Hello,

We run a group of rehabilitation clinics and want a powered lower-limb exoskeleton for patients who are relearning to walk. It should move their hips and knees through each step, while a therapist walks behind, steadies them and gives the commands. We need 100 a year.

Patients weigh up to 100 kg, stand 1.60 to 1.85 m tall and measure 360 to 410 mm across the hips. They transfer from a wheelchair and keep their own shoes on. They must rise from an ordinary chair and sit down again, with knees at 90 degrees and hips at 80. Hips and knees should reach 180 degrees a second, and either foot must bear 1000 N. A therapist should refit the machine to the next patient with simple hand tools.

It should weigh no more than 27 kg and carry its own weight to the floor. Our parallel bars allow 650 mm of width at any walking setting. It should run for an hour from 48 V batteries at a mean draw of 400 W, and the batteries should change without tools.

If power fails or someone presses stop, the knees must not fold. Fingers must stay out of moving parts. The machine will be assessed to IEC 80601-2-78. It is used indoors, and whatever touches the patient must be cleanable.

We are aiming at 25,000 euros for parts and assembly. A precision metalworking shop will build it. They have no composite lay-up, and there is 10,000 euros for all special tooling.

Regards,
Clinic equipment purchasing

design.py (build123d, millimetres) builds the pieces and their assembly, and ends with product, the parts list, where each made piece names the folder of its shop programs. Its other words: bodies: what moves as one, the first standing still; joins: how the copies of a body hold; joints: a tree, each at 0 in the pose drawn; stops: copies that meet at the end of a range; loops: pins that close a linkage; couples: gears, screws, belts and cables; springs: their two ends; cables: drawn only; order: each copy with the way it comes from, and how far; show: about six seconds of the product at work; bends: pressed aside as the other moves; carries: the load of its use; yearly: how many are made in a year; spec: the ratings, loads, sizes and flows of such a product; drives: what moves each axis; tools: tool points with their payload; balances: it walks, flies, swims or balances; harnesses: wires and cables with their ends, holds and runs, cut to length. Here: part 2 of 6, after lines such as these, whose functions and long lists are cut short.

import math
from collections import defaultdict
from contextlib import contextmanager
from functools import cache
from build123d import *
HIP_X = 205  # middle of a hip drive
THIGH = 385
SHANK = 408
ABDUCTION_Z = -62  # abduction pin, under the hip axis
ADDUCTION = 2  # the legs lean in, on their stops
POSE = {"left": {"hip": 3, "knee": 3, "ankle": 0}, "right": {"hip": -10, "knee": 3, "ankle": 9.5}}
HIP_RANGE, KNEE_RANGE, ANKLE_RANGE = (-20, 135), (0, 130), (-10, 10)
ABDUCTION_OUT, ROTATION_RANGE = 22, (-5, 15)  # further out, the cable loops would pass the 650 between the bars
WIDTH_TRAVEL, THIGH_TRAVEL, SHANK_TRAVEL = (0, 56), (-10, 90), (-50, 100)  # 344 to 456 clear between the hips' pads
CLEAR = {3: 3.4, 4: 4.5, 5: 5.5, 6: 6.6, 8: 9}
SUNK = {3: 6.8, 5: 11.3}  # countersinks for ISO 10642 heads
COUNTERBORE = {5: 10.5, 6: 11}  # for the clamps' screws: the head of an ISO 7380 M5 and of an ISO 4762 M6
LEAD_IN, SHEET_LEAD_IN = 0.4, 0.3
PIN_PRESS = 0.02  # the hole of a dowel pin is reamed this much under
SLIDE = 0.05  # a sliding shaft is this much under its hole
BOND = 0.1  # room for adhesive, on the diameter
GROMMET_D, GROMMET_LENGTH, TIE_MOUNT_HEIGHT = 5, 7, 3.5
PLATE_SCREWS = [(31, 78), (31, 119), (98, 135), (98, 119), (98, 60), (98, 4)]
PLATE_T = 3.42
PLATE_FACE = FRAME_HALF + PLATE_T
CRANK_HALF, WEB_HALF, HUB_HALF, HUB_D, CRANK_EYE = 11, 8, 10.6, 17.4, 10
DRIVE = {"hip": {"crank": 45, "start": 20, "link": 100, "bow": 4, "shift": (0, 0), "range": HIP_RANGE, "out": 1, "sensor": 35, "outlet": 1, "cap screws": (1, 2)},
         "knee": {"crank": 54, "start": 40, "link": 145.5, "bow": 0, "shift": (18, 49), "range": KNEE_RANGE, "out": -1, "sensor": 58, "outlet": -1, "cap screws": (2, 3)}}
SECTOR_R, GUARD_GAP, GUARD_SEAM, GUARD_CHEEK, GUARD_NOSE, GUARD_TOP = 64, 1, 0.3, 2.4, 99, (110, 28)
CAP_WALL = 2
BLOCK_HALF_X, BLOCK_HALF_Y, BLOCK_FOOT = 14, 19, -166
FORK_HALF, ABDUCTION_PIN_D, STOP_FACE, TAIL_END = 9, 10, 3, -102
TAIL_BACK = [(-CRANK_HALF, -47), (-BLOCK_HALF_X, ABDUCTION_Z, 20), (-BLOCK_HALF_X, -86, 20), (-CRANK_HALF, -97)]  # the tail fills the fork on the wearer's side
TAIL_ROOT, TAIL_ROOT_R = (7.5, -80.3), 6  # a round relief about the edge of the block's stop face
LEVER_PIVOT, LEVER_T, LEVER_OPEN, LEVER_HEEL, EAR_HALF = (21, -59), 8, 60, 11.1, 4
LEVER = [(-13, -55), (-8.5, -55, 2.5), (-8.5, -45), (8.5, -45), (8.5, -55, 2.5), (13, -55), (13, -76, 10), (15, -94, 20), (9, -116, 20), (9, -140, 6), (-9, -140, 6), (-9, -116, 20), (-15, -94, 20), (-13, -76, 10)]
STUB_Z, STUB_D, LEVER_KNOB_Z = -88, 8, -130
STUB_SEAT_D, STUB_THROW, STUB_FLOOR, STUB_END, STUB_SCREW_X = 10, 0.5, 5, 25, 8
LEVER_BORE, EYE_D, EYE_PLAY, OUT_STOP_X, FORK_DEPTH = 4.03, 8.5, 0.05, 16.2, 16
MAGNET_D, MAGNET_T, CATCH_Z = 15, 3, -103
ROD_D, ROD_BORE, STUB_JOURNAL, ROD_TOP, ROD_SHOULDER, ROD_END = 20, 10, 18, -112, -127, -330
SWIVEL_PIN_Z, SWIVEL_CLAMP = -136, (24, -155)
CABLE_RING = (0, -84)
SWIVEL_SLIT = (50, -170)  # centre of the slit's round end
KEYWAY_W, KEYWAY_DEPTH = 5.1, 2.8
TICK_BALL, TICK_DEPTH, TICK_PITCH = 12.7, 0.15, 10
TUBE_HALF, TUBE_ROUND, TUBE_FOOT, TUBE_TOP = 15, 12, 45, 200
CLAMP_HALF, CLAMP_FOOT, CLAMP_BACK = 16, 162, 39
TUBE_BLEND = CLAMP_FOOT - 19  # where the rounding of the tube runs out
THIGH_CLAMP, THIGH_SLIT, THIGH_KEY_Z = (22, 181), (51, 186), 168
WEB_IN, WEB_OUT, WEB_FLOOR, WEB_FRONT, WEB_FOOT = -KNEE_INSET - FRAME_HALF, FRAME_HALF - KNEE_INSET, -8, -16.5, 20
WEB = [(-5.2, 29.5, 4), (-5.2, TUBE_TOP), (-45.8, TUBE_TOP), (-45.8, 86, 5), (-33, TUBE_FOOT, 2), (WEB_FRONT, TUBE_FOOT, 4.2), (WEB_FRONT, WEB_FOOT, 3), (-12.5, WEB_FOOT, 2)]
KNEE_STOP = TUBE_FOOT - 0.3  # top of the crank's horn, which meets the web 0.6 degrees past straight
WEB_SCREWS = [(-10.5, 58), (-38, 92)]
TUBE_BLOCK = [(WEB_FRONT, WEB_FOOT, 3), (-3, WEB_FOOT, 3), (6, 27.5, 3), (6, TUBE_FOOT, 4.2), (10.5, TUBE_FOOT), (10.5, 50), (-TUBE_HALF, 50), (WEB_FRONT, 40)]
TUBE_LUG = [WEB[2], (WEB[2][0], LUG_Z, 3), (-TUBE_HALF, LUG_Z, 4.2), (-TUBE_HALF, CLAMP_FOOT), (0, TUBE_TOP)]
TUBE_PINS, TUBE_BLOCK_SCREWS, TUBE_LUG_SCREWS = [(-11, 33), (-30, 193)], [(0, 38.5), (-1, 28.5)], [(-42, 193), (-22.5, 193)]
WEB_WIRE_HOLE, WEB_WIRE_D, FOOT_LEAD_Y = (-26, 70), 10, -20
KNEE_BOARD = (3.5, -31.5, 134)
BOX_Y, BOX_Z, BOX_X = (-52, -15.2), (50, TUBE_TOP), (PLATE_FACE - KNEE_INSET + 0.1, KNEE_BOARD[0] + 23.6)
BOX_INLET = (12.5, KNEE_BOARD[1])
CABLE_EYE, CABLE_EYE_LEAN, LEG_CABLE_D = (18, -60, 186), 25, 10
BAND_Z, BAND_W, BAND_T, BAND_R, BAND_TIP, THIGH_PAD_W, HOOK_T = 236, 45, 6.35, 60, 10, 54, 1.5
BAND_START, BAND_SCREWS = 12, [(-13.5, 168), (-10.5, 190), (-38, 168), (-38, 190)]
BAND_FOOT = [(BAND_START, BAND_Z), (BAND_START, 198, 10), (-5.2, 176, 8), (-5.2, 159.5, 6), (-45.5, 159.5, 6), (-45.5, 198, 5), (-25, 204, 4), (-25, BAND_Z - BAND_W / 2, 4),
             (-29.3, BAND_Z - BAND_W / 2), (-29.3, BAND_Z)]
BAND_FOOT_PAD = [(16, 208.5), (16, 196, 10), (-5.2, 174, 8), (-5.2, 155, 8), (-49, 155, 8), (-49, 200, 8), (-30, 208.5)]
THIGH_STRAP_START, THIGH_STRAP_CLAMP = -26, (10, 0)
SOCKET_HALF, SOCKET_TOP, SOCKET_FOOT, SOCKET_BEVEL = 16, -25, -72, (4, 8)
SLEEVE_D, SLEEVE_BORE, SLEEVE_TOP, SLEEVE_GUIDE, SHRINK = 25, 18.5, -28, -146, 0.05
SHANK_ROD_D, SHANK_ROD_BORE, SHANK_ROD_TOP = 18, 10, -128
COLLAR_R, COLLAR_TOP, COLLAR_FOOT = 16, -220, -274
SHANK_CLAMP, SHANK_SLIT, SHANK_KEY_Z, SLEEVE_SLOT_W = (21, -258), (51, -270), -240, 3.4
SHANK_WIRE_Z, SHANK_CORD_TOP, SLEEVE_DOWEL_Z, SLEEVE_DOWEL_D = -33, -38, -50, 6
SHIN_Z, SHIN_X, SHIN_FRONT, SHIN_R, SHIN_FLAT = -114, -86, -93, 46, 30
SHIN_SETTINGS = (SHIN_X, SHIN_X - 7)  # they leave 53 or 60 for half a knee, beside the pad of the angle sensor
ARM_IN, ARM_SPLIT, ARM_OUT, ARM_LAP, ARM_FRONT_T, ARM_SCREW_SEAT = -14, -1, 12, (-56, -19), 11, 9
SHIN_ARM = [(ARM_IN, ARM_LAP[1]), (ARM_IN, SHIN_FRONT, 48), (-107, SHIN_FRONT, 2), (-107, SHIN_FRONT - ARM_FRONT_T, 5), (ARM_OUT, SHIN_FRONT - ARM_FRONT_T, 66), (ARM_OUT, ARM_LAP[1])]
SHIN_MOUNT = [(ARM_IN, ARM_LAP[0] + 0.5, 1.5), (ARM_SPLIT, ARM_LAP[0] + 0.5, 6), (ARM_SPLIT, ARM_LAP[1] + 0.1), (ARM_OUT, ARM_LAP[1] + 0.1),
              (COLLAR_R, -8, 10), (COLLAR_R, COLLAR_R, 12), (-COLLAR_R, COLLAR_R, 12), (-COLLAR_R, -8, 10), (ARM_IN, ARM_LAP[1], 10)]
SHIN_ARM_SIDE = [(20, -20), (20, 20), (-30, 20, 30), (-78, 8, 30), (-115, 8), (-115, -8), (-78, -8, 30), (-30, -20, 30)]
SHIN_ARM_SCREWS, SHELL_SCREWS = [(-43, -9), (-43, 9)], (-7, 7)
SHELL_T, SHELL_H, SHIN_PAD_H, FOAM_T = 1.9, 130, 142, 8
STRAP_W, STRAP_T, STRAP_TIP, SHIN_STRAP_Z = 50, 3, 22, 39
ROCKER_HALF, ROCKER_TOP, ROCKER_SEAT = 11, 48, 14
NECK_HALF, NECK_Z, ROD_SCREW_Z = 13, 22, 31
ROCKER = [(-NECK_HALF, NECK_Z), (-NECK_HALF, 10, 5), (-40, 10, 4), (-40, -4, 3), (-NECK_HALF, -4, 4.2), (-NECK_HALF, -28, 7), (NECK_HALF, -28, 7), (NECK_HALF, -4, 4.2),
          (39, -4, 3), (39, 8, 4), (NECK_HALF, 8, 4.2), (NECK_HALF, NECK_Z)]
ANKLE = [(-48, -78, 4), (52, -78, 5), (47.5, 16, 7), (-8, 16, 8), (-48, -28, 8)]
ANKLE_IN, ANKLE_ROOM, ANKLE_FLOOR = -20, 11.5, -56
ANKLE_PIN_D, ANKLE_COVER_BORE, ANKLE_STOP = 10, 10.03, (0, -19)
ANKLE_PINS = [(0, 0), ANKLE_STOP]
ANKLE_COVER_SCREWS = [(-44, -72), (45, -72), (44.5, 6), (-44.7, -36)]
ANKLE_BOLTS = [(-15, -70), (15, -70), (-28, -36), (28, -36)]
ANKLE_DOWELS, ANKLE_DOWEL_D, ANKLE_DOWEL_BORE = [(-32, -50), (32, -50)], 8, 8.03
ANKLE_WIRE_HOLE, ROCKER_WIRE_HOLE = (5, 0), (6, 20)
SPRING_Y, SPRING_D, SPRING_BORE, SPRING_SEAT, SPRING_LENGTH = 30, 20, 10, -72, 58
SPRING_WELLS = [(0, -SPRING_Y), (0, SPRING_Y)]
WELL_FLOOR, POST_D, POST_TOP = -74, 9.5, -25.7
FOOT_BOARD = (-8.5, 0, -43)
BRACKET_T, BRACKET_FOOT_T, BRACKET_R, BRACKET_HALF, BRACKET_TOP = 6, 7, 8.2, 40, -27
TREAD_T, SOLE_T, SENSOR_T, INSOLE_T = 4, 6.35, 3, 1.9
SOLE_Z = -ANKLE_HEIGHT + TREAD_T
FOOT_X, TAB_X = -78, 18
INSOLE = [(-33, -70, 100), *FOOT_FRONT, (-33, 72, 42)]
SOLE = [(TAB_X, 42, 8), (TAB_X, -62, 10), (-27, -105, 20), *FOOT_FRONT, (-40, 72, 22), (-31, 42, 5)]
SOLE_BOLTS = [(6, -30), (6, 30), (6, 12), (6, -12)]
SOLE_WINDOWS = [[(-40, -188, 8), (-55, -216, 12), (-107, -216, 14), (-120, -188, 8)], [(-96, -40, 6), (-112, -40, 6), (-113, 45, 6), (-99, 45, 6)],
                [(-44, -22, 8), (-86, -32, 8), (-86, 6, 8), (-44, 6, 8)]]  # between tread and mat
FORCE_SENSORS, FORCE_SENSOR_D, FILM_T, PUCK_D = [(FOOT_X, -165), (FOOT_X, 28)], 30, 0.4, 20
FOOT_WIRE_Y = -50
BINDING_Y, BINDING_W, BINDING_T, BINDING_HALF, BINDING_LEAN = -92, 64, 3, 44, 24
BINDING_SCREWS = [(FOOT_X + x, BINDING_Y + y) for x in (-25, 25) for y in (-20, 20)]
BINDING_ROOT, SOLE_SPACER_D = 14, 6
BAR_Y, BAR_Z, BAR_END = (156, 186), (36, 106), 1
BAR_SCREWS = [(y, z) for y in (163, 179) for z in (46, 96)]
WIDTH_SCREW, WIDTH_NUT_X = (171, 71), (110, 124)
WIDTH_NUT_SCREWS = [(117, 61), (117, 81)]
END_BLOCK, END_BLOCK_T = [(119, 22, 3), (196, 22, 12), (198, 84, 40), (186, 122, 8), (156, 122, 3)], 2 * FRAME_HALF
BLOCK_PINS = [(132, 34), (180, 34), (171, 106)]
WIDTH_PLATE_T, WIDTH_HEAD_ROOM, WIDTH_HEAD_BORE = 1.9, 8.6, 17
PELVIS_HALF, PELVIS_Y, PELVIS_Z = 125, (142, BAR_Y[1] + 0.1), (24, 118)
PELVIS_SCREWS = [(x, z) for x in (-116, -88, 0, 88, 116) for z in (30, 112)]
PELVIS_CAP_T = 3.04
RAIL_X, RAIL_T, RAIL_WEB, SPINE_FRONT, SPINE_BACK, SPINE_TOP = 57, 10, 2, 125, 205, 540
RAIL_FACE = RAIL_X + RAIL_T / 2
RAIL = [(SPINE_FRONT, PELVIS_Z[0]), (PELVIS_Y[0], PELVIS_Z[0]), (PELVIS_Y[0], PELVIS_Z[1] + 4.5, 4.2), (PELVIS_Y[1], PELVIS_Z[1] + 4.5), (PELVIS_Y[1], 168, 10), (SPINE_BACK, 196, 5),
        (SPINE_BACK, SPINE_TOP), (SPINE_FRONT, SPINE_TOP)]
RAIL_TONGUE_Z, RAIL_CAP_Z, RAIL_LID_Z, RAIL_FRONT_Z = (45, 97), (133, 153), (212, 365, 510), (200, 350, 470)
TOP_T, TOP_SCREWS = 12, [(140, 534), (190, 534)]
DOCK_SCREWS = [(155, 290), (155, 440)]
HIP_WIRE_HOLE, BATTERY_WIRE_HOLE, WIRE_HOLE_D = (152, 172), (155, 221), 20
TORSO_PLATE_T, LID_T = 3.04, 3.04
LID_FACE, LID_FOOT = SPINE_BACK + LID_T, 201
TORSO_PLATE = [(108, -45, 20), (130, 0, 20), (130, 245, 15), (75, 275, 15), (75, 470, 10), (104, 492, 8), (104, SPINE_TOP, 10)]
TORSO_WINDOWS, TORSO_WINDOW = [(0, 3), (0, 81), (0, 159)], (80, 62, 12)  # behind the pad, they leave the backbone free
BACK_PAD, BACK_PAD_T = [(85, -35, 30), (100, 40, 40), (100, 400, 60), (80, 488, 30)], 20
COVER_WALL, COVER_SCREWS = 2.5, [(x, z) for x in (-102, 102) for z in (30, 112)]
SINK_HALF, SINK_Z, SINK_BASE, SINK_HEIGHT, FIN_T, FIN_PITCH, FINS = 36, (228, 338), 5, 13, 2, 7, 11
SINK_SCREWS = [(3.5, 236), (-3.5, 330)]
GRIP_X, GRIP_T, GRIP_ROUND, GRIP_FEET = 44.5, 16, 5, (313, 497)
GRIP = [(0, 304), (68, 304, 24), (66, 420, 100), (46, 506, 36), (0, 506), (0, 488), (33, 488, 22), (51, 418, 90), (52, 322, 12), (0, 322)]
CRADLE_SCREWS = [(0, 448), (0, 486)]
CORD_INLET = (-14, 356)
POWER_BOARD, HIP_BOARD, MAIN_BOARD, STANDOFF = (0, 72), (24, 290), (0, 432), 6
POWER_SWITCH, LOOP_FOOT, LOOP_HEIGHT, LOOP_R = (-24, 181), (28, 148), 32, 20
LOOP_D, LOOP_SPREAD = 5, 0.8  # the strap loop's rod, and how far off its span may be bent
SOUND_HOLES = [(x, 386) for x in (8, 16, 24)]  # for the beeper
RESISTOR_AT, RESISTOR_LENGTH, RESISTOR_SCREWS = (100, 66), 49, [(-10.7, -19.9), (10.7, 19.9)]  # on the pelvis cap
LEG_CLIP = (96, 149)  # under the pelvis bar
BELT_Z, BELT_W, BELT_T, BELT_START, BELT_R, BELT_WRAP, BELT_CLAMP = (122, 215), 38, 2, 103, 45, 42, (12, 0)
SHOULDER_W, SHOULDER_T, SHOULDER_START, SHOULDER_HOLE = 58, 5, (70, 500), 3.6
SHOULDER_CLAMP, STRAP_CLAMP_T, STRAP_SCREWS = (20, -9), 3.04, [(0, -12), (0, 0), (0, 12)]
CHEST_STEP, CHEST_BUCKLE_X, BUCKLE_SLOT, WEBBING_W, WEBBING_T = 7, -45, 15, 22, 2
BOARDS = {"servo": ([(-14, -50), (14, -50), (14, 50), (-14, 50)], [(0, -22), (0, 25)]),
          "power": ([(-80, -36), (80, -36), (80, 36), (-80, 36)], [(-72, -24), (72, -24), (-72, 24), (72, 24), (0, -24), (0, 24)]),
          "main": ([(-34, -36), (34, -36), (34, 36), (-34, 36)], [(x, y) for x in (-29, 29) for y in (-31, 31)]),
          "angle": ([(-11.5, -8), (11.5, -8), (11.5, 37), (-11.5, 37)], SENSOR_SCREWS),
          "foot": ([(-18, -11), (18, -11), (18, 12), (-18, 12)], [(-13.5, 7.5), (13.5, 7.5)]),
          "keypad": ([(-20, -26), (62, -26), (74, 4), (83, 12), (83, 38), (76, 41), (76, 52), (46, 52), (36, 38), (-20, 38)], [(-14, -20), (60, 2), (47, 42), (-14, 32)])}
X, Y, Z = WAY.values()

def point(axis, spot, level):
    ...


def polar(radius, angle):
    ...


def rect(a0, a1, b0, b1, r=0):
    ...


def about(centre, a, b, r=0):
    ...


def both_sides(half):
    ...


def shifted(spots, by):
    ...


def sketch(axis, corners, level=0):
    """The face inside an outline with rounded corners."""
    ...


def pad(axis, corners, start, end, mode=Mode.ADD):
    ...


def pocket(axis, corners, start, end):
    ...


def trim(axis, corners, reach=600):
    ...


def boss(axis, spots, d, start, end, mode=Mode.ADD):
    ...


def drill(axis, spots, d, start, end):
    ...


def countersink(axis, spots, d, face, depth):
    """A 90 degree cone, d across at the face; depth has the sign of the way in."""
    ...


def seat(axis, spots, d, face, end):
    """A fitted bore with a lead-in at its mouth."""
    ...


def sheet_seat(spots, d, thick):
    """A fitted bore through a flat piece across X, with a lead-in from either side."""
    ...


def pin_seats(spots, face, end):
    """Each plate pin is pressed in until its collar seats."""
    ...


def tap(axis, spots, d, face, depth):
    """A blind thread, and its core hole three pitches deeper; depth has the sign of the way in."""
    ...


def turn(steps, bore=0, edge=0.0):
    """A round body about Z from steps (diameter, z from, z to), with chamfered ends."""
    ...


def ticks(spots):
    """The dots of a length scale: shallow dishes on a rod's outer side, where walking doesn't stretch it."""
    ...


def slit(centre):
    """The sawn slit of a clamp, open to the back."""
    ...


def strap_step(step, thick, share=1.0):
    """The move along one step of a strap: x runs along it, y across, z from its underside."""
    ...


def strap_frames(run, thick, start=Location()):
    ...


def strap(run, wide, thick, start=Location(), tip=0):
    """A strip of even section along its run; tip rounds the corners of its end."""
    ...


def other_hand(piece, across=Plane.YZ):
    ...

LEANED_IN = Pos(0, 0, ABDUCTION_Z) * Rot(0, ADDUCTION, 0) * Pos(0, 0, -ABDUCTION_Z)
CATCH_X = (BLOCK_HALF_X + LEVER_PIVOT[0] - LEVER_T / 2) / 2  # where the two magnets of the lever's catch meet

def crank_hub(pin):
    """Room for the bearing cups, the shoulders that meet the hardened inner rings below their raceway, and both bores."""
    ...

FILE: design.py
@cache
def make_left_hip_crank():
    """Turns with the thigh. Its tail is the inward stop of the hip block and its nose the outward one; its ear carries the lock lever."""
    reach, lug = DRIVE["hip"]["crank"], FORK_HALF - 0.1
    ear_x, _, ear_z = (LEANED_IN * Pos(point("Y", LEVER_PIVOT, 0))).position
    stop = lambda z: STOP_FACE + (z - ABDUCTION_Z) * math.tan(math.radians(ADDUCTION))
    nose = lambda x: ABDUCTION_Z + x * math.tan(math.radians(ABDUCTION_OUT)) - FORK_DEPTH / math.cos(math.radians(ABDUCTION_OUT))
    with BuildPart() as part:
        pad("X", [(-15, 15, 15), (12, 15, 20), (30, CRANK_EYE, 20), (reach + CRANK_EYE, CRANK_EYE, CRANK_EYE), (reach + CRANK_EYE, -CRANK_EYE, CRANK_EYE), (15, -CRANK_EYE, 10), (15, -30, 10), (lug, -43, 10),
                  (lug, TAIL_END, 4), (-lug, TAIL_END, 4), (-lug, -43, 10), (-15, -30, 10)], -CRANK_HALF, CRANK_HALF)
        pad("X", shifted([(-lug, -15), (lug, -15), (lug, -5, 1), (EAR_HALF - 0.5, -5, 3.3), (EAR_HALF - 0.5, 0), (-EAR_HALF, 0), (-EAR_HALF, -5, 3.3), (-lug, -5, 1)], (0, ABDUCTION_Z)), 0, OUT_STOP_X)
        pad("Y", TAIL_BACK, -lug, lug)
        pocket("Y", [(stop(-110), -110), (stop(nose(10)), nose(10), TAIL_ROOT_R), (10, nose(10)), (20, nose(20)), (20, -110)], -20, 20)
        drill("Y", [TAIL_ROOT], 2 * TAIL_ROOT_R, -lug, lug)
        pad("Y", [(CRANK_HALF - 1, ear_z - 5), (ear_x + 5, ear_z - 5, 5), (ear_x + 5, ear_z + 5, 5), (CRANK_HALF - 1, ear_z + 5)], -EAR_HALF, EAR_HALF - 0.5)
        crank_hub((reach, 0))
        seat("Y", [(0, ABDUCTION_Z)], ABDUCTION_PIN_D + 2, -lug, lug)
        drill("Y", [(ear_x, ear_z)], 4 - PIN_PRESS, -EAR_HALF, EAR_HALF)
    return part.part


@cache
def make_left_hip_block():
    """A fork on the abduction pin above; below, the bore and slit clamp in which the thigh rod turns."""
    swing = [BLOCK_HALF_X * math.sin(math.radians(abs(a))) + 2.5 * math.cos(math.radians(a)) for a in ROTATION_RANGE]
    top = ABDUCTION_Z + BLOCK_HALF_X
    with BuildPart() as part:
        pad("X", [(-BLOCK_HALF_Y, top), (-BLOCK_HALF_Y, -112, 10), (-15, -124, 10), (-15, BLOCK_FOOT, 2), (33, BLOCK_FOOT, 4), (33, -144, 4), (BLOCK_HALF_Y, -144, 4.2), (BLOCK_HALF_Y, top)], -BLOCK_HALF_X, BLOCK_HALF_X)
        fillet(part.edges().filter_by(Axis.Y).group_by(Axis.Z)[-1], BLOCK_HALF_X - 0.5)
        pocket("X", rect(-FORK_HALF, FORK_HALF, ABDUCTION_Z - FORK_DEPTH, top + 5), -20, 20)
        pocket("X", rect(-FORK_HALF, FORK_HALF, TAIL_END - 3, top + 5, 4.2), -20, STOP_FACE)
        seat("Y", [(0, ABDUCTION_Z)], ABDUCTION_PIN_D - PIN_PRESS, -BLOCK_HALF_Y, BLOCK_HALF_Y)
        seat("X", [(STUB_THROW, STUB_Z)], STUB_SEAT_D, BLOCK_HALF_X, STUB_FLOOR)
        drill("Y", [(STUB_SCREW_X, STUB_Z)], 5, STUB_THROW, BLOCK_HALF_Y)
        drill("X", [(0, CATCH_Z)], MAGNET_D + BOND, CATCH_X - MAGNET_T, BLOCK_HALF_X)
        seat("Z", [(0, 0)], ROD_D, BLOCK_FOOT, ROD_TOP + 1.5)
        pocket("X", rect(-swing[1], swing[0], SWIVEL_PIN_Z - 2.6, SWIVEL_PIN_Z + 2.6, 2.55), -20, -3)
        drill("Y", [CABLE_RING], 4, -BLOCK_HALF_Y, -FORK_HALF)
        slit(SWIVEL_SLIT)
        clamp_screw_hole(SWIVEL_CLAMP, 6, BLOCK_HALF_X, 7)
    return part.part


def clamp_screw_hole(spot, d, half, head_seat):
    """Counterbore and clearance outboard of a slit, thread inboard."""
    drill("X", [spot], d, -half, 0)
    drill("X", [spot], CLEAR[d], 0, half)
    drill("X", [spot], COUNTERBORE[d], head_seat, half + 5)


def make_lock_lever():
    """Its eye traps the stub on the hip block, right under the pivot, so that the load can't lift it; a pair of magnets keeps it shut with about 15 N at the knob.
    Lifted until its heel meets the crank, it frees the leg to swing out."""
    x, z = LEVER_PIVOT
    inner, outer, eye = x - LEVER_T / 2, x + LEVER_T / 2, [(0, STUB_Z + EYE_PLAY - (EYE_D - STUB_D) / 2)]
    with BuildPart() as part:
        pad("Y", [(inner, z + LEVER_HEEL, 4), (inner, -123), (BLOCK_HALF_X, -123), (BLOCK_HALF_X, -140), (outer, -140), (outer, z + LEVER_HEEL, 4)], -15, 15)
        trim("X", LEVER)
        pocket("X", rect(-EAR_HALF - 0.1, EAR_HALF + 0.1, z - 9, z + 20, 2.5), 0, 30)
        drill("Y", [LEVER_PIVOT], LEVER_BORE, -15, 15)
        drill("X", eye, EYE_D + 1.5, inner, x - 1.4)
        drill("X", eye, EYE_D, inner, outer)
        drill("X", [(0, CATCH_Z)], MAGNET_D + BOND, inner, CATCH_X + BOND + MAGNET_T)
        drill("X", [(0, LEVER_KNOB_Z)], 5, BLOCK_HALF_X, outer)
    return part.part


LOCK_STUB, STUB_NOSE, STUB_SLOT = [(STUB_SEAT_D - 0.03, STUB_FLOOR, BLOCK_HALF_X), (STUB_D, BLOCK_HALF_X, STUB_END)], 1, (1.6, 1.5)


def make_lock_stub():
    """An eccentric, which takes up 0.5 either way. With the leg on its inward stop it is turned by its slot until the lever's eye just drops over it, and locked by a set screw"""
    with BuildPart() as part:
        boss("Z", [(0, STUB_THROW)], *LOCK_STUB[0])
        boss("Z", [(0, 0)], *LOCK_STUB[1])
        for end, edge in ((0, LEAD_IN), (-1, STUB_NOSE)):
            chamfer(part.faces().sort_by(Axis.Z)[end].edges(), edge)
        pocket("Z", about((0, 0), STUB_SLOT[0], 2 * STUB_D), STUB_END - STUB_SLOT[1], STUB_END)
    return part.part


LEVER_KNOB = [(5, -9, -2), (3.8, -2, 0), (8, 0, 3), (15, 3, 7)]
THIGH_ROD = [(ROD_D - SLIDE, ROD_END, ROD_SHOULDER), (STUB_JOURNAL - SLIDE, ROD_SHOULDER, ROD_TOP)]
THIGH_TICKS = [((ROD_D - SLIDE) / 2, 0, TUBE_TOP - THIGH - travel) for travel in range(THIGH_TRAVEL[0], THIGH_TRAVEL[1] + 1, TICK_PITCH)]


def make_lever_knob():
    with BuildPart() as part:
        turn(LEVER_KNOB, edge=0.6)
    return part.part


def make_thigh_rod():
    """Turns in the hip block and slides in the thigh tube; the ends of its keyway stop the slide."""
    key = THIGH_KEY_Z - THIGH
    with BuildPart() as part:
        turn(THIGH_ROD, ROD_BORE, 0.6)
        ticks(THIGH_TICKS)
        pocket("X", rect(-KEYWAY_W / 2, KEYWAY_W / 2, key - THIGH_TRAVEL[1] - KEYWAY_W / 2, key - THIGH_TRAVEL[0] + KEYWAY_W / 2, KEYWAY_W / 2), -ROD_D, KEYWAY_DEPTH - ROD_D / 2)
        drill("X", [(0, SWIVEL_PIN_Z)], 5 - PIN_PRESS, -ROD_D, ROD_D)
    return part.part


def knee_board_screws():
    return [(KNEE_BOARD[1], KNEE_BOARD[2] + y) for _, y in BOARDS["servo"][1]]


@cache
def make_left_thigh_tube():
    """Tube, length clamp and the web that carries the servo board. Its foot and its lug fill the room between the knee's plates; the foot keeps fingers from the crank's horn."""
    with BuildPart() as part:
        pad("X", [(-TUBE_HALF, TUBE_FOOT), (TUBE_HALF, TUBE_FOOT), (TUBE_HALF, TUBE_BLEND + 2, 2), (30, TUBE_BLEND + 2), (30, TUBE_TOP), (-TUBE_HALF, TUBE_TOP)], -TUBE_HALF, TUBE_HALF)
        fillet([e for e in part.edges().filter_by(Axis.Z) if abs(e.center().Y - TUBE_HALF) < 0.01], TUBE_ROUND)
        pocket("X", rect(TUBE_HALF, 50, 0, CLAMP_FOOT, 4.2), -20, 20)
        pad("X", [(-TUBE_HALF, CLAMP_FOOT), (CLAMP_BACK, CLAMP_FOOT, 5), (CLAMP_BACK, TUBE_TOP, 5), (-TUBE_HALF, TUBE_TOP)], -CLAMP_HALF, CLAMP_HALF)
        pad("X", WEB, WEB_IN, WEB_FLOOR)
        pad("X", [(-TUBE_HALF, TUBE_BLEND), (WEB[0][0], TUBE_BLEND), (WEB[0][0], CLAMP_FOOT, 4.2), (0, CLAMP_FOOT), (-TUBE_HALF, TUBE_TOP)], -CLAMP_HALF, -TUBE_HALF)  # the cutter's corners
        pad("X", [(-TUBE_HALF, 36), (WEB[0][0], 36), (WEB[0][0], TUBE_FOOT, 4.2), (0, TUBE_FOOT), (-TUBE_HALF, 50)], -TUBE_HALF, WEB_FLOOR)
        pad("X", TUBE_BLOCK, WEB_OUT - 13, WEB_OUT)
        pad("X", TUBE_LUG, WEB_FLOOR, WEB_OUT)
        pocket("X", rect(-41, -17, 100, 160, 6), WEB_IN, WEB_FLOOR - 5)
        pin_seats(TUBE_PINS, WEB_OUT, WEB_IN)
        drill("X", TUBE_BLOCK_SCREWS, 5, WEB_IN, WEB_OUT)
        tap("X", TUBE_LUG_SCREWS, 3, WEB_OUT, -8)
        boss("X", knee_board_screws(), 6, WEB_FLOOR, KNEE_BOARD[0])
        tap("X", knee_board_screws(), 3, KNEE_BOARD[0], -7)
        tap("X", WEB_SCREWS + BAND_SCREWS, 5, WEB_IN, 12)
        drill("X", [WEB_WIRE_HOLE], WEB_WIRE_D, WEB_IN, WEB_FLOOR)
        seat("Z", [(0, 0)], ROD_D, TUBE_TOP, TUBE_FOOT - 1)
        slit(THIGH_SLIT)
        clamp_screw_hole(THIGH_CLAMP, 6, CLAMP_HALF, 9.5)
        drill("X", [(0, THIGH_KEY_Z)], 5, -CLAMP_HALF, 0)
    return part.part

@cache
def make_left_thigh_box():
    """Covers the knee's servo board, and guides the leg cable by the eye at its top. Eye and inlet are open toward the side plate, so the box goes on over the laid cable."""
    (x0, x1), (y0, y1), (z0, z1) = BOX_X, BOX_Y, BOX_Z
    eye = Plane(CABLE_EYE, x_dir=X, z_dir=(0, *polar(1, 90 - CABLE_EYE_LEAN)))
    with BuildPart() as part:
        pad("Z", [(x0, y0), (x1, y0, 11), (x1, y1, 7), (x0, y1)], z0, z1)
        fillet([e for e in part.edges() if abs(e.center().X - x1) < 0.01 and e.length < 30], 4)
        with Locations(eye):
            Cylinder(10, 20)
        pad("X", rect(y0 - 5, y0 + 1, CABLE_EYE[2] - 8, CABLE_EYE[2] + 8), 10, 16)
        with BuildPart(mode=Mode.SUBTRACT):
            pad("Z", [(0, y0 + CAP_WALL), (x1 - CAP_WALL, y0 + CAP_WALL, 9), (x1 - CAP_WALL, y1 - CAP_WALL, 5), (0, y1 - CAP_WALL)], z0 + 6, z1 - 2.5)
            with Locations(eye):
                Box(40, 20, 60, mode=Mode.SUBTRACT)  # the wall leans in with the eye and keeps its thickness
        with Locations(eye):
            Cylinder(8, 25, mode=Mode.SUBTRACT)
        with Locations(Pos(-6, 0, 0) * eye.location):
            Box(12, LEG_CABLE_D + 0.5, 21, mode=Mode.SUBTRACT)
        pocket("X", about(((y0 + y1) / 2 + 8, (z0 + z1) / 2), 1.2, z1 - z0), x1 - 0.6, x1)  # crease
        drill("X", knee_board_screws(), CLEAR[3], x1 - 3, x1)
        pocket("Z", about(KNEE_BOARD, 28, 20, 4), z1 - 3, z1)  # way of the motor's cables
        pocket("Z", about((BOX_INLET[0] - 10, BOX_INLET[1]), LEG_CABLE_D + 24, LEG_CABLE_D + 2, LEG_CABLE_D / 2), z0, z0 + 6)
        pocket("Z", about((x0, FOOT_LEAD_Y), 11, 4, 1.5), z0, z0 + 6)  # way of the foot's wires
        drill("X", [(-y, z) for y, z in shifted(PLATE_SCREWS[:2], DRIVE["knee"]["shift"])], 8, 0, x0 + 2.5)
    return part.part


BAND_ROOT_R, BAND_FLANK, BAND_BOW, THIGH_TAB = 52, 36.4, -105, 29
THIGH_BAND_RUN = [("flat", 41.6), ("bend", -35, BAND_ROOT_R), ("flat", BAND_FLANK), ("bend", BAND_BOW, BAND_R), ("flat", 14)]
THIGH_PAD_RUN = [("flat", THIGH_BAND_RUN[0][1] + 4), ("bend", -35, BAND_ROOT_R - FOAM_T), ("flat", BAND_FLANK), ("bend", BAND_BOW, BAND_R - FOAM_T), ("flat", 14)]
HOOK_RUN = [("flat", THIGH_TAB), ("bend", BAND_BOW, BAND_R + BAND_T), ("flat", 6)]
THIGH_STRAP_RUN = [("flat", BAND_START - THIGH_STRAP_START), ("bend", -90, BAND_R - BAND_START), ("flat", 46.45), ("bend", -90, BAND_R), ("flat", 67.7), ("bend", -40, 30), ("flat", 15),
                   ("bend", BAND_BOW, BAND_R + BAND_T + HOOK_T), ("flat", THIGH_TAB)]


def on_band(spots):
    """Places on the thigh, as they lie in the band's flat."""
    return [(BAND_START - y, BAND_Z - z, *rest) for y, z, *rest in spots]


def band_strap_screws():
    return on_band(shifted(STRAP_SCREWS, (THIGH_STRAP_START + THIGH_STRAP_CLAMP[0], BAND_Z)))


@cache
def make_left_thigh_band():
    """Its foot is bolted to the web of the thigh tube."""
    with BuildPart() as part:
        strap(THIGH_BAND_RUN, BAND_W, BAND_T, tip=BAND_TIP)
        pad("Z", on_band(BAND_FOOT), 0, BAND_T)
        drill("Z", on_band(BAND_SCREWS), CLEAR[5], 0, BAND_T)
        countersink("Z", on_band(BAND_SCREWS), SUNK[5], 0, 4)
        drill("Z", band_strap_screws(), 3, 0, BAND_T)
    return part.part


def make_right_thigh_band():
    return other_hand(make_left_thigh_band(), Plane.XZ)


def make_hook_tape():
    with BuildPart() as part:
        strap(HOOK_RUN, BAND_W, HOOK_T)
    return part.part


def make_thigh_pad():
    with BuildPart() as part:
        strap(THIGH_PAD_RUN, THIGH_PAD_W, FOAM_T, tip=BAND_TIP)
    return part.part


def make_band_foot_pad():
    """Carries the thigh pad on down over the band's foot and its flush screws"""
    with BuildPart() as part:
        pad("X", BAND_FOOT_PAD, -FOAM_T / 2, FOAM_T / 2)
    return part.part


def make_thigh_strap():
    """From its clamp on the band's outer face, away from the wearer, it runs behind the thigh and laps 160 mm of hook tape on the bow; half that lap fits a thigh 80 mm larger round."""
    with BuildPart() as part:
        strap(THIGH_STRAP_RUN, STRAP_W, BELT_T, tip=STRAP_TIP)
        drill("Z", shifted(STRAP_SCREWS, THIGH_STRAP_CLAMP), CLEAR[3], 0, BELT_T)
    return part.part


# ======== Shank ========

def make_knee_crank():
    """Turns with the shank; its sector runs under the knee's guard, and its horn keeps the knee from bending backward."""
    ahead, up = polar(DRIVE["knee"]["crank"], DRIVE["knee"]["start"])
    half, (across, along) = SOCKET_HALF, SOCKET_BEVEL
    with BuildPart() as part:
        pad("X", [(half, 15, 15), (-16, 15, 8), (-22, KNEE_STOP, 2), (-70, KNEE_STOP), (-70, SOCKET_FOOT), (half, SOCKET_FOOT)], -CRANK_HALF, CRANK_HALF)
        boss("X", [(0, 0)], 2 * SECTOR_R, -CRANK_HALF, CRANK_HALF, Mode.INTERSECT)
        pad("X", rect(-half, half, SOCKET_FOOT, SOCKET_TOP, 3), -CRANK_HALF, CRANK_HALF)
        corners = [e for e in part.edges().filter_by(Axis.X).sort_by(Axis.Z) if e.center().Y < -1 and abs(e.center().length - SECTOR_R) < 0.01]
        fillet(corners[0], 4.2)
        fillet(part.edges().filter_by(Axis.X).sort_by_distance(corners[-1].center())[0], CRANK_EYE)
        with BuildPart():
            pad("X", rect(-half, half, SOCKET_FOOT, SOCKET_TOP, 3), -half, half)
            trim("Z", both_sides([(half - across, -half), (half, along - half), (half, half)]))
        crank_hub((-ahead, up))
        seat("Z", [(0, 0)], SLEEVE_D, SOCKET_FOOT, SLEEVE_TOP)
        drill("X", [(0, SHANK_WIRE_Z)], GROMMET_D, -half, half)  # way of the foot's wires
        drill("X", [(0, SLEEVE_DOWEL_Z)], SLEEVE_DOWEL_D - PIN_PRESS, -half, half)
    return part.part


SLEEVE = [(SLEEVE_D - SLIDE, COLLAR_FOOT, SOCKET_FOOT), (SLEEVE_D + SHRINK, SOCKET_FOOT, SLEEVE_TOP)]
SLEEVE_HOLES = [(SHANK_WIRE_Z, GROMMET_D + 0.5), (SLEEVE_DOWEL_Z, SLEEVE_DOWEL_D + 0.03), (SHIN_Z, KEYWAY_W), (SHANK_KEY_Z, KEYWAY_W)]


def make_shank_sleeve():
    """One tube from the knee to the rod: shrunk 44 deep into the crank and dowelled, and running right through the clamp, which closes its slotted end on the rod.
    
    Holes and slots lie at its sides, where walking doesn't stretch it"""
    with BuildPart() as part:
        turn(SLEEVE, SHANK_ROD_D, LEAD_IN)
        drill("Z", [(0, 0)], SLEEVE_BORE, SLEEVE_GUIDE, SLEEVE_TOP)
        for z, d in SLEEVE_HOLES:
            drill("X", [(0, z)], d, -SLEEVE_D, SLEEVE_D)
        pocket("X", rect(-SLEEVE_SLOT_W / 2, SLEEVE_SLOT_W / 2, COLLAR_FOOT, SHANK_KEY_Z), -SLEEVE_D, SLEEVE_D)
    return part.part


@cache
def make_left_shank_clamp():
    """A slit collar round the sleeve's end; the rod's key runs through both, and keeps it in its place."""
    y, z = SHANK_CLAMP
    with BuildPart() as part:
        pad("Z", both_sides([(COLLAR_R, -COLLAR_R, COLLAR_R), (COLLAR_R, 7, 14), (9, 15, 6), (9, 32)]), COLLAR_FOOT, COLLAR_TOP)
        trim("X", [(-20, COLLAR_FOOT), (18, COLLAR_FOOT), (y + 9, z - 7, 8), (y + 9, z + 7, 8), (COLLAR_R, z + 22, 8), (COLLAR_R, COLLAR_TOP), (-20, COLLAR_TOP)])
        seat("Z", [(0, 0)], SLEEVE_D, COLLAR_TOP, COLLAR_FOOT)
        slit(SHANK_SLIT)
        clamp_screw_hole(SHANK_CLAMP, 5, 9, 7)
        drill("X", [(0, SHANK_KEY_Z)], 5, -COLLAR_R, 0)
    return part.part


SHANK_ROD = [(SHANK_ROD_D - SLIDE, ROCKER_SEAT - SHANK, SHANK_ROD_TOP)]
SHANK_TICKS = [((SHANK_ROD_D - SLIDE) / 2, 0, COLLAR_FOOT + travel) for travel in range(SHANK_TRAVEL[0], SHANK_TRAVEL[1] + 1, TICK_PITCH)]


def make_shank_rod():
    """A smooth steel tube of one diameter, tempered to 1050 MPa. 1000 N on the toe is 165 N m, and 78 across: 360 MPa at each step, 0.6 of its fatigue limit after Goodman.
    The ends of its keyway stop the slide; without the key it comes out, with the foot's cord."""
    half = KEYWAY_W / 2
    with BuildPart() as part:
        turn(SHANK_ROD, SHANK_ROD_BORE, 0.6)
        ticks(SHANK_TICKS)
        pocket("X", rect(-half, half, SHANK_KEY_Z + SHANK_TRAVEL[0] - half, SHANK_KEY_Z + SHANK_TRAVEL[1] + half, half), -SHANK_ROD_D, KEYWAY_DEPTH - SHANK_ROD_D / 2)
        drill("X", [(0, ROD_SCREW_Z - SHANK)], 5, -SHANK_ROD_D, SHANK_ROD_D)
    return part.part


def make_shin_mount():
    with BuildPart() as part:
        pad("Z", SHIN_MOUNT, -20, 20)
        trim("X", SHIN_ARM_SIDE)
        seat("Z", [(0, 0)], SLEEVE_D, 20, -20)
        drill("X", SHIN_ARM_SCREWS, 6, ARM_IN, ARM_SPLIT)
        drill("X", [(0, 0)], 5, -COLLAR_R, 0)
    return part.part


@cache
def make_left_shin_arm():
    """The arm has two pairs of holes for the cuff."""
    with BuildPart() as part:
        pad("Z", SHIN_ARM, -20, 20)
        trim("X", SHIN_ARM_SIDE)
        pocket("Z", rect(-30, ARM_SPLIT, ARM_LAP[0], 0, 6), -20, 20)
        drill("X", SHIN_ARM_SCREWS, CLEAR[6], ARM_SPLIT, ARM_OUT)
        drill("X", SHIN_ARM_SCREWS, 12, ARM_SCREW_SEAT, ARM_OUT)
        drill("Y", [(middle + x, 0) for middle in SHIN_SETTINGS for x in SHELL_SCREWS], 4, SHIN_FRONT, SHIN_FRONT - ARM_FRONT_T)
    return part.part


def shin_run(radius):
    return [("flat", 16), ("bend", -90, radius), ("flat", SHIN_FLAT), ("bend", -90, radius), ("flat", 16)]


def shin_start(radius):
    """The outer end of a U whose inside has its middle at the origin and opens toward +y."""
    return Plane((SHIN_FLAT / 2 + radius, radius + 16, 0), x_dir=-Y, z_dir=X).location


SHIN_STRAP_RUN = [("flat", SHIN_FLAT / 2), ("bend", -90, SHIN_R), ("flat", 36), ("bend", -90, SHIN_R + 12), ("flat", SHIN_FLAT - 24), ("bend", -90, SHIN_R + 12), ("flat", 36.5 + STRAP_T),
                  ("bend", -90, SHIN_R), ("flat", SHIN_FLAT), ("bend", -30, SHIN_R + STRAP_T + 0.5), ("flat", 24)]


def make_shin_shell():
    with BuildPart() as part:
        strap(shin_run(SHIN_R - SHELL_T), SHELL_H, SHELL_T, shin_start(SHIN_R - SHELL_T))
        drill("Y", [(x, 0) for x in SHELL_SCREWS], CLEAR[4], -SHELL_T, 0)
    return part.part


def make_shin_pad():
    with BuildPart() as part:
        strap(shin_run(SHIN_R - SHELL_T - FOAM_T), SHIN_PAD_H, FOAM_T, shin_start(SHIN_R - SHELL_T - FOAM_T))
        drill("Y", [(x, 0) for x in SHELL_SCREWS], 9, -FOAM_T, 0)
    return part.part


def make_shin_strap():
    with BuildPart() as part:
        strap(SHIN_STRAP_RUN, STRAP_W, STRAP_T, tip=STRAP_TIP)
    return part.part


# ======== Ankle and foot ========

def make_ankle_rocker():
    """The shank rod stands 34 deep in its neck, clocked and held by a screw from each side. Its arms press on the two springs, and its slot stops it on a hardened pin."""
    with BuildPart() as part:
        pad("X", ROCKER, -ROCKER_HALF, ROCKER_HALF)
        pad("Z", about((0, 0), 2 * NECK_HALF, 2 * NECK_HALF, 8), NECK_Z, ROCKER_TOP)
        seat("X", [(0, 0)], ANKLE_PIN_D + 2, ROCKER_HALF, -ROCKER_HALF)
        with BuildSketch(Plane.YZ):
            with BuildLine():
                swing = CenterArc((0, 0), -ANKLE_STOP[1], -90 + ANKLE_RANGE[0], ANKLE_RANGE[1] - ANKLE_RANGE[0])
            SlotArc(swing, ANKLE_PIN_D + 0.2)
        extrude(amount=ROCKER_HALF, both=True, mode=Mode.SUBTRACT)
        seat("Z", [(0, 0)], SHANK_ROD_D, ROCKER_TOP, ROCKER_SEAT)
        drill("Z", [(0, 0)], SHANK_ROD_BORE + 2, ROCKER_SEAT - 5.5, ROCKER_SEAT)
        drill("X", [(0, ROD_SCREW_Z)], 5.2, -NECK_HALF, NECK_HALF)
        drill("Z", SPRING_WELLS, 8, -5, 11)
        drill("Y", [(0, ROCKER_SEAT - 2)], 5, 0, 20)  # way of the foot's wires
        drill("Z", both_sides([ROCKER_WIRE_HOLE]), GROMMET_D, -5, 11)
    return part.part


def foot_board_screws():
    return shifted(BOARDS["foot"][1], FOOT_BOARD[1:])


@cache
def make_left_ankle_housing():
    with BuildPart() as part:
        pad("X", ANKLE, ANKLE_IN, ANKLE_ROOM)
        pocket("X", rect(-41.5, 41.5, ANKLE_FLOOR, 30, 4.2), -ANKLE_ROOM, ANKLE_ROOM)
        drill("Z", SPRING_WELLS, SPRING_D + 1.5, WELL_FLOOR, 0)
        boss("X", foot_board_screws(), 6, -ANKLE_ROOM, FOOT_BOARD[0])
        tap("X", foot_board_screws(), 3, FOOT_BOARD[0], -6)
        seat("X", ANKLE_PINS, ANKLE_PIN_D - PIN_PRESS, -ANKLE_ROOM, ANKLE_IN)  # the pins are pressed through on to the table, flush
        tap("X", ANKLE_COVER_SCREWS, 3, ANKLE_ROOM, -8)
        drill("X", [s for s in ANKLE_BOLTS if s[1] > ANKLE_FLOOR], 6, ANKLE_IN, -ANKLE_ROOM)
        tap("X", [s for s in ANKLE_BOLTS if s[1] < ANKLE_FLOOR], 6, ANKLE_IN, 10)
        drill("X", ANKLE_DOWELS, ANKLE_DOWEL_D - PIN_PRESS, ANKLE_IN, -ANKLE_ROOM)
        drill("Z", [ANKLE_WIRE_HOLE], 9, -80, ANKLE_FLOOR)
    return part.part


def make_ankle_cover():
    with BuildPart() as part:
        pad("X", ANKLE, -PLATE_T / 2, PLATE_T / 2)
        drill("X", ANKLE_COVER_SCREWS, CLEAR[3], -PLATE_T, PLATE_T)
        sheet_seat(ANKLE_PINS, ANKLE_COVER_BORE, PLATE_T)
    return part.part


def spring_length(y, ankle):
    """Both screws are set for an ankle that rests square."""
    lean, tip = math.radians(ankle), SPRING_SEAT + SPRING_LENGTH + CAP_RECESS[1]
    return round(SPRING_LENGTH + tip * (math.cos(lean) - 1) + y * math.sin(lean) - 3.2 * abs(math.sin(lean)), 2)


def fitted_spring(length):
    with BuildPart() as part:
        turn([(SPRING_D, 0, length)], SPRING_BORE)
    return part.part


def make_ankle_spring():
    return fitted_spring(SPRING_LENGTH)


def make_pressed_ankle_spring():
    return fitted_spring(spring_length(-SPRING_Y, POSE["right"]["ankle"]))


def make_eased_ankle_spring():
    return fitted_spring(spring_length(SPRING_Y, POSE["right"]["ankle"]))


SPRING_CAP, CAP_RECESS = [(POST_D, -5, 0), (SPRING_D - 3, 0, 4)], (13.5, 2)
ANKLE_KNOB = [(8, 0, 30), (6.2, 30, 33), (14, 33, 36), (24, 36, 50)]
SPRING_POST = [(SPRING_D + 1.2, WELL_FLOOR, SPRING_SEAT), (POST_D, SPRING_SEAT, POST_TOP)]


def make_spring_post():
    """Stands in a spring, which holds it down by its flange. The spring's cap lands on it"""
    with BuildPart() as part:
        turn(SPRING_POST, edge=0.5)
    return part.part


def make_spring_cap():
    with BuildPart() as part:
        turn(SPRING_CAP, edge=0.5)
        drill("Z", [(0, 0)], *CAP_RECESS, 4)
    return part.part


def make_ankle_knob():
    """Turned against the rear screw, it sets the angle at which the ankle rests.
    Turned in together with it, it brings the caps nearer their posts and stiffens the ankle: after five turns and a third it is rigid."""
    with BuildPart() as part:
        turn(ANKLE_KNOB, edge=1)
        drill("Z", [polar(14.5, 60 * k) for k in range(6)], 9, *ANKLE_KNOB[-1][1:])
    return part.part


SOLE_TILT = Rot(0, -ADDUCTION, 0)
BRACKET_BACK = ANKLE_IN - BRACKET_T


def make_heel_bracket():
    """Down the ankle housing, then outward on the sole, which lies level under the leaning leg.
    Four M6 clamp it metal to metal, and hold 220 N m by friction against the toe's 165; the two dowels alone would take it with 2.6 kN each, 55 MPa in their holes"""
    over_sole = lambda x, high: (x, (SOLE_Z + SOLE_T + high) / math.cos(math.radians(ADDUCTION)) + x * math.tan(math.radians(ADDUCTION)))
    face, end = BRACKET_BACK + BRACKET_T, TAB_X + 1
    with BuildPart() as part:
        pad("Y", [(BRACKET_BACK, BRACKET_TOP, 2), (*over_sole(BRACKET_BACK, 0), 2), over_sole(end, 0), (*over_sole(end, BRACKET_FOOT_T), 3), (*over_sole(face, BRACKET_FOOT_T), BRACKET_R), (face, BRACKET_TOP)],
            -BRACKET_HALF, BRACKET_HALF)
        drill("X", ANKLE_BOLTS, CLEAR[6], BRACKET_BACK, face)
        drill("X", ANKLE_DOWELS, ANKLE_DOWEL_BORE, BRACKET_BACK, face)
        with Locations([SOLE_TILT * Pos(x, y, SOLE_Z + SOLE_T) for x, y in SOLE_BOLTS]):
            Cylinder(CLEAR[5] / 2, 3 * BRACKET_FOOT_T, mode=Mode.SUBTRACT)
    return part.part


@cache
def make_left_sole_plate():
    with BuildPart() as part:
        pad("Z", SOLE, 0, SOLE_T)
        drill("Z", SOLE_BOLTS, CLEAR[5], 0, SOLE_T)
        drill("Z", BINDING_SCREWS, 3, 0, SOLE_T)
        for window in SOLE_WINDOWS:
            pocket("Z", window, 0, SOLE_T)
    return part.part


@cache
def make_left_tread():
    with BuildPart() as part:
        pad("Z", SOLE, 0, TREAD_T)
        drill("Z", SOLE_BOLTS, 11, 0, TREAD_T)
    return part.part


def flap_notches(root):
    for side in (-1, 1):
        pocket("Z", about((FOOT_X + side * (root + 40), BINDING_Y), 80, BINDING_W + 1, 2), 0, SENSOR_T)


@cache
def make_left_sensor_mat():
    """Rubber between the two plates of the foot, with windows for the force sensors and a way for their wires"""
    (_, toe), (_, heel) = FORCE_SENSORS
    with BuildPart() as part:
        pad("Z", INSOLE, 0, SENSOR_T)
        drill("Z", FORCE_SENSORS, FORCE_SENSOR_D + 2, 0, SENSOR_T)
        pocket("Z", [(FOOT_X - 5, toe), (FOOT_X + 5, toe), (FOOT_X + 5, FOOT_WIRE_Y - 6, 8), (0, FOOT_WIRE_Y - 6), (0, FOOT_WIRE_Y + 6), (FOOT_X + 5, FOOT_WIRE_Y + 6, 8), (FOOT_X + 5, heel), (FOOT_X - 5, heel)], 0, SENSOR_T)
        flap_notches(BINDING_ROOT - 1)
    return part.part


def make_sensor_puck():
    """Cut from the mat's sheet. On the sensor's film it stands proud of the mat, so the foot plate bears on it first"""
    with BuildPart() as part:
        boss("Z", [(0, 0)], PUCK_D, 0, SENSOR_T)
    return part.part


@cache
def make_left_foot_plate():
    with BuildPart() as part:
        pad("Z", INSOLE, 0, INSOLE_T)
        flap_notches(BINDING_HALF - 6)
        drill("Z", BINDING_SCREWS, CLEAR[3], 0, INSOLE_T)
    return part.part


BINDING_R = BINDING_HALF - BINDING_T - 6
BINDING_START = Plane((BINDING_ROOT, 0, 0), x_dir=X, z_dir=Z).location
BINDING_RUN = [("flat", BINDING_HALF - BINDING_ROOT - BINDING_T - 3), ("bend", 90, 3), ("flat", 17), ("turn", BINDING_LEAN, 50), ("flat", 26), ("bend", 90, BINDING_R), ("flat", 4)]
INSTEP_RUN = [("flat", 5), ("bend", 90, BINDING_R + BINDING_T), ("flat", 12), ("bend", 90, BINDING_R + BINDING_T), ("flat", 22)]
TOOTH_PITCH, TOOTH_W, TOOTH_GAP = 3.5, 16, [(-1.4, -0.2), (-1.4, 1.2), (1.8, -0.2)]
HEEL_R = BINDING_HALF - BINDING_T - STRAP_T - 3
HEEL_RUN = [("flat", 98), ("bend", -90, HEEL_R), ("flat", 6), ("bend", -90, HEEL_R), ("flat", 98)]


@cache
def make_left_binding_flap():
    with BuildPart() as part:
        strap(BINDING_RUN, BINDING_W, BINDING_T, BINDING_START)
        drill("Z", shifted(BINDING_SCREWS, (-FOOT_X, -BINDING_Y)), SOLE_SPACER_D + 0.2, 0, BINDING_T)
    return part.part


def make_right_binding_flap():
    return other_hand(make_left_binding_flap())


def make_instep_strap():
    """The ladder strap of the ratchet buckle: its pawl drops between the teeth."""
    frames = strap_frames(INSTEP_RUN, STRAP_T)
    with BuildPart() as part:
        strap(INSTEP_RUN, WEBBING_W, STRAP_T, tip=BAND_TIP)
        for step, frame in list(zip(INSTEP_RUN, frames))[1:3]:
            count = round(flat_length(step, STRAP_T) / TOOTH_PITCH)
            gaps = [frame * strap_step(step, STRAP_T, (k + 0.5) / count) * sketch("Y", TOOTH_GAP, -TOOTH_W / 2) for k in range(count)]
            extrude(gaps, TOOTH_W, dir=Y, mode=Mode.SUBTRACT)
    return part.part


def make_heel_strap():
    with BuildPart() as part:
        strap(HEEL_RUN, BELT_W, STRAP_T)
    return part.part


# ======== Torso ========

def rail_spots(levels):
    return [(x, z) for x in (-RAIL_X, RAIL_X) for z in levels]


def make_pelvis_bar():
    """A channel across the back, in which both hip slides run"""
    (y0, y1), (z0, z1) = PELVIS_Y, PELVIS_Z
    with BuildPart() as part:
        pad("Y", rect(-PELVIS_HALF, PELVIS_HALF, z0, z1, 2), y0, y1)
        pocket("X", rect(BAR_Y[0] - 0.05, y1, BAR_Z[0] - 0.05, BAR_Z[1] + 0.05), -PELVIS_HALF, PELVIS_HALF)
        for x0, x1 in ((-108, -66), (-48, 48), (66, 108)):
            pocket("Y", rect(x0, x1, BAR_Z[0] + 7, BAR_Z[1] - 7, 8), y0, y1)
        tap("Y", PELVIS_SCREWS, 5, y1, -11)
        tap("Y", COVER_SCREWS, 4, y1, -10)
        drill("Y", rail_spots(RAIL_TONGUE_Z), 5, y0, BAR_Y[0])
        drill("Y", both_sides(WIDTH_NUT_SCREWS), CLEAR[4], y0, BAR_Y[0])
        tap("Z", both_sides([LEG_CLIP]), 3, z0, 8)
    return part.part


def board_holes(name, centre):
    return shifted(BOARDS[name][1], centre)


def make_pelvis_cap():
    with BuildPart() as part:
        pad("Y", both_sides([(PELVIS_HALF, PELVIS_Z[0] - 1, 3), (PELVIS_HALF, PELVIS_Z[1] + 1, 3), (85, PELVIS_Z[1] + 1, 10), (66, 162, 6), (48, 162, 6), (40, PELVIS_Z[1] + 1, 8)]), 0, PELVIS_CAP_T)
        for spots, d in [(PELVIS_SCREWS + rail_spots(RAIL_CAP_Z), CLEAR[5]), (COVER_SCREWS, CLEAR[4]), (board_holes("power", POWER_BOARD) + shifted(RESISTOR_SCREWS, RESISTOR_AT), 3)]:
            drill("Y", spots, d, 0, PELVIS_CAP_T)
    return part.part


def make_hip_slide():
    """The ends of its long window stop it on the width nut."""
    end, (z0, z1), faces = HIP_X - PLATE_FACE, BAR_Z, [y - WIDTH_SCREW[0] for y in BAR_Y]
    with BuildPart() as part:
        pad("Y", [(BAR_END, z0, 3), (end, z0), (end, z1), (BAR_END, z1, 3)], *faces)
        pocket("Y", rect(WIDTH_NUT_X[0] - WIDTH_TRAVEL[1], WIDTH_NUT_X[1] - WIDTH_TRAVEL[0], z0 + 10, z1 - 10, 6), *faces)
        pocket("Y", rect(BAR_END + 7, WIDTH_NUT_X[0] - WIDTH_TRAVEL[1] - 7, z0 + 8, z1 - 8, 6), *faces)
        pocket("Y", rect(137, 160, z0 + 8, z1 - 8, 6), *faces)
        drill("X", [(0, WIDTH_SCREW[1])], CLEAR[8], WIDTH_NUT_X[1], end)
        tap("X", shifted(BAR_SCREWS, (-WIDTH_SCREW[0], 0)), 6, end, -16)
    return part.part


def make_width_nut():
    half = (WIDTH_NUT_X[1] - WIDTH_NUT_X[0]) / 2
    with BuildPart() as part:
        pad("X", rect(BAR_Y[0] - 0.05, WIDTH_SCREW[0] + 8, WIDTH_SCREW[1] - 15, WIDTH_SCREW[1] + 15, 1), -half, half)
        drill("X", [WIDTH_SCREW], 8, -half, half)
        tap("Y", [(0, z) for _, z in WIDTH_NUT_SCREWS], 4, BAR_Y[0] - 0.05, 8)
    return part.part

@cache
def make_left_end_block():
    """Pinned between the hip drive's two plates and bolted with them to the slide; it holds the head of the width screw."""
    with BuildPart() as part:
        pad("X", END_BLOCK, 0, END_BLOCK_T)
        fillet(part.faces().sort_by(Axis.X)[-1].edges(), 2)
        pocket("X", [(132, 43, 4.5), (155, 43, 4.5), (155, 104, 4.5)], 0, END_BLOCK_T)
        pin_seats(BLOCK_PINS, END_BLOCK_T, 0)
        drill("X", BAR_SCREWS, CLEAR[6], 0, END_BLOCK_T)
        drill("X", [WIDTH_SCREW], 8.2, 0, END_BLOCK_T)
        drill("X", [WIDTH_SCREW], WIDTH_HEAD_BORE, END_BLOCK_T + PLATE_T - WIDTH_HEAD_ROOM, END_BLOCK_T)
    return part.part


def make_width_plate():
    with BuildPart() as part:
        pad("X", about(WIDTH_SCREW, 32, 68, 5), -WIDTH_PLATE_T / 2, WIDTH_PLATE_T / 2)
        drill("X", BAR_SCREWS, CLEAR[6], -2, 2)
        drill("X", [WIDTH_SCREW], 9.5, -2, 2)
    return part.part


def make_spine_rail():
    half = RAIL_T / 2
    with BuildPart() as part:
        pad("X", RAIL, -half, half)
        for side in (-1, 1):
            for z0, z1 in ((205, 282), (298, 432), (448, 522)):
                pocket("X", rect(SPINE_FRONT + 14, SPINE_BACK - 14, z0, z1, 8), side * RAIL_WEB / 2, side * half)
        drill("X", [HIP_WIRE_HOLE, BATTERY_WIRE_HOLE], WIRE_HOLE_D, -half, half)
        drill("X", TOP_SCREWS, CLEAR[3], -half, half)
        drill("X", DOCK_SCREWS, 4, -half, half)
        drill("Y", [(0, z) for z in RAIL_TONGUE_Z], CLEAR[5], SPINE_FRONT, PELVIS_Y[0])
        tap("Y", [(0, z) for z in RAIL_CAP_Z], 5, PELVIS_Y[1], -11)
        tap("Y", [(0, z) for z in RAIL_LID_Z], 4, SPINE_BACK, -9)
        tap("Y", [(0, z) for z in RAIL_FRONT_Z], 4, SPINE_FRONT, 9)
    return part.part


def make_spine_top():
    half, bore, (hole, slot) = RAIL_X - RAIL_T / 2, LOOP_D + BOND, both_sides([LOOP_FOOT])
    with BuildPart() as part:
        pad("Z", rect(-half, half, SPINE_FRONT, SPINE_BACK), SPINE_TOP - TOP_T, SPINE_TOP)
        pocket("Z", rect(-38, 38, 160, SPINE_BACK - 5, 6), SPINE_TOP - TOP_T, SPINE_TOP - 3)
        drill("Z", [POWER_SWITCH], 12, SPINE_TOP - TOP_T, SPINE_TOP)
        seat("Z", [hole], bore, SPINE_TOP, SPINE_TOP - TOP_T)
        pocket("Z", about(slot, bore + 2 * LOOP_SPREAD, bore, bore / 2), SPINE_TOP - TOP_T, SPINE_TOP)  # epoxy bonds the strap loop's legs and fills the slot's ends
        for side in (-1, 1):
            tap("X", TOP_SCREWS, 3, side * half, -side * 7.5)
    return part.part


def make_strap_loop():
    """The loose ends of the straps and an arm sling hook on to it."""
    with BuildPart() as part:
        with BuildLine(Plane.XZ) as path:
            FilletPolyline(*both_sides([(LOOP_FOOT[0], -TOP_T), (LOOP_FOOT[0], LOOP_HEIGHT)]), radius=LOOP_R)
        with BuildSketch(Plane(path.line @ 0, z_dir=Z)):
            Circle(LOOP_D / 2)
        sweep(path=path.line)
    return part.part


def hip_board_holes():
    return both_sides(board_holes("servo", HIP_BOARD))


def make_back_lid():
    with BuildPart() as part:
        pad("Y", rect(-RAIL_FACE, RAIL_FACE, LID_FOOT, SPINE_TOP, 3), 0, LID_T)
        for spots, d in [(rail_spots(RAIL_LID_Z), CLEAR[4]), (both_sides([(GRIP_X, z) for z in GRIP_FEET]), CLEAR[6]), (SINK_SCREWS + CRADLE_SCREWS + SOUND_HOLES, CLEAR[3]),
                         (hip_board_holes() + board_holes("main", MAIN_BOARD), 3), ([CORD_INLET], 10)]:
            drill("Y", spots, d, 0, LID_T)
    return part.part


def make_heat_sink():
    with BuildPart() as part:
        pad("Y", rect(-SINK_HALF, SINK_HALF, *SINK_Z), 0, SINK_BASE)
        with Locations([((k - FINS // 2) * FIN_PITCH, SINK_HEIGHT / 2, sum(SINK_Z) / 2) for k in range(FINS)]):
            Box(FIN_T, SINK_HEIGHT, SINK_Z[1] - SINK_Z[0])
        drill("Y", SINK_SCREWS, 3, 0, SINK_BASE)
    return part.part


def make_therapist_grip():
    with BuildPart() as part:
        pad("X", GRIP, -GRIP_T / 2, GRIP_T / 2)
        fillet([e for e in part.edges() if abs(e.center().X) > 1 and e.center().Y > 1], GRIP_ROUND)
        tap("Y", [(0, z) for z in GRIP_FEET], 6, 0, 16)
    return part.part


def shoulder_screws():
    return [(SHOULDER_START[0] - across, SHOULDER_START[1] + along) for along, across in shifted(STRAP_SCREWS, SHOULDER_CLAMP)]


def belt_screws():
    return [spot for z in BELT_Z for spot in shifted(STRAP_SCREWS, (BELT_START + BELT_CLAMP[0], z))]


def make_torso_plate():
    with BuildPart() as part:
        pad("Y", both_sides(TORSO_PLATE), -TORSO_PLATE_T, 0)
        for centre in TORSO_WINDOWS:
            pocket("Y", about(centre, *TORSO_WINDOW), -TORSO_PLATE_T, 0)
        for spots, d in [(rail_spots(RAIL_FRONT_Z), CLEAR[4]), (both_sides(shoulder_screws() + belt_screws()), 3), (rail_spots(RAIL_TONGUE_Z), CLEAR[5])]:
            drill("Y", spots, d, -TORSO_PLATE_T, 0)
    return part.part


def make_back_pad():
    with BuildPart() as part:
        pad("Y", both_sides(BACK_PAD), -BACK_PAD_T, 0)
    return part.part
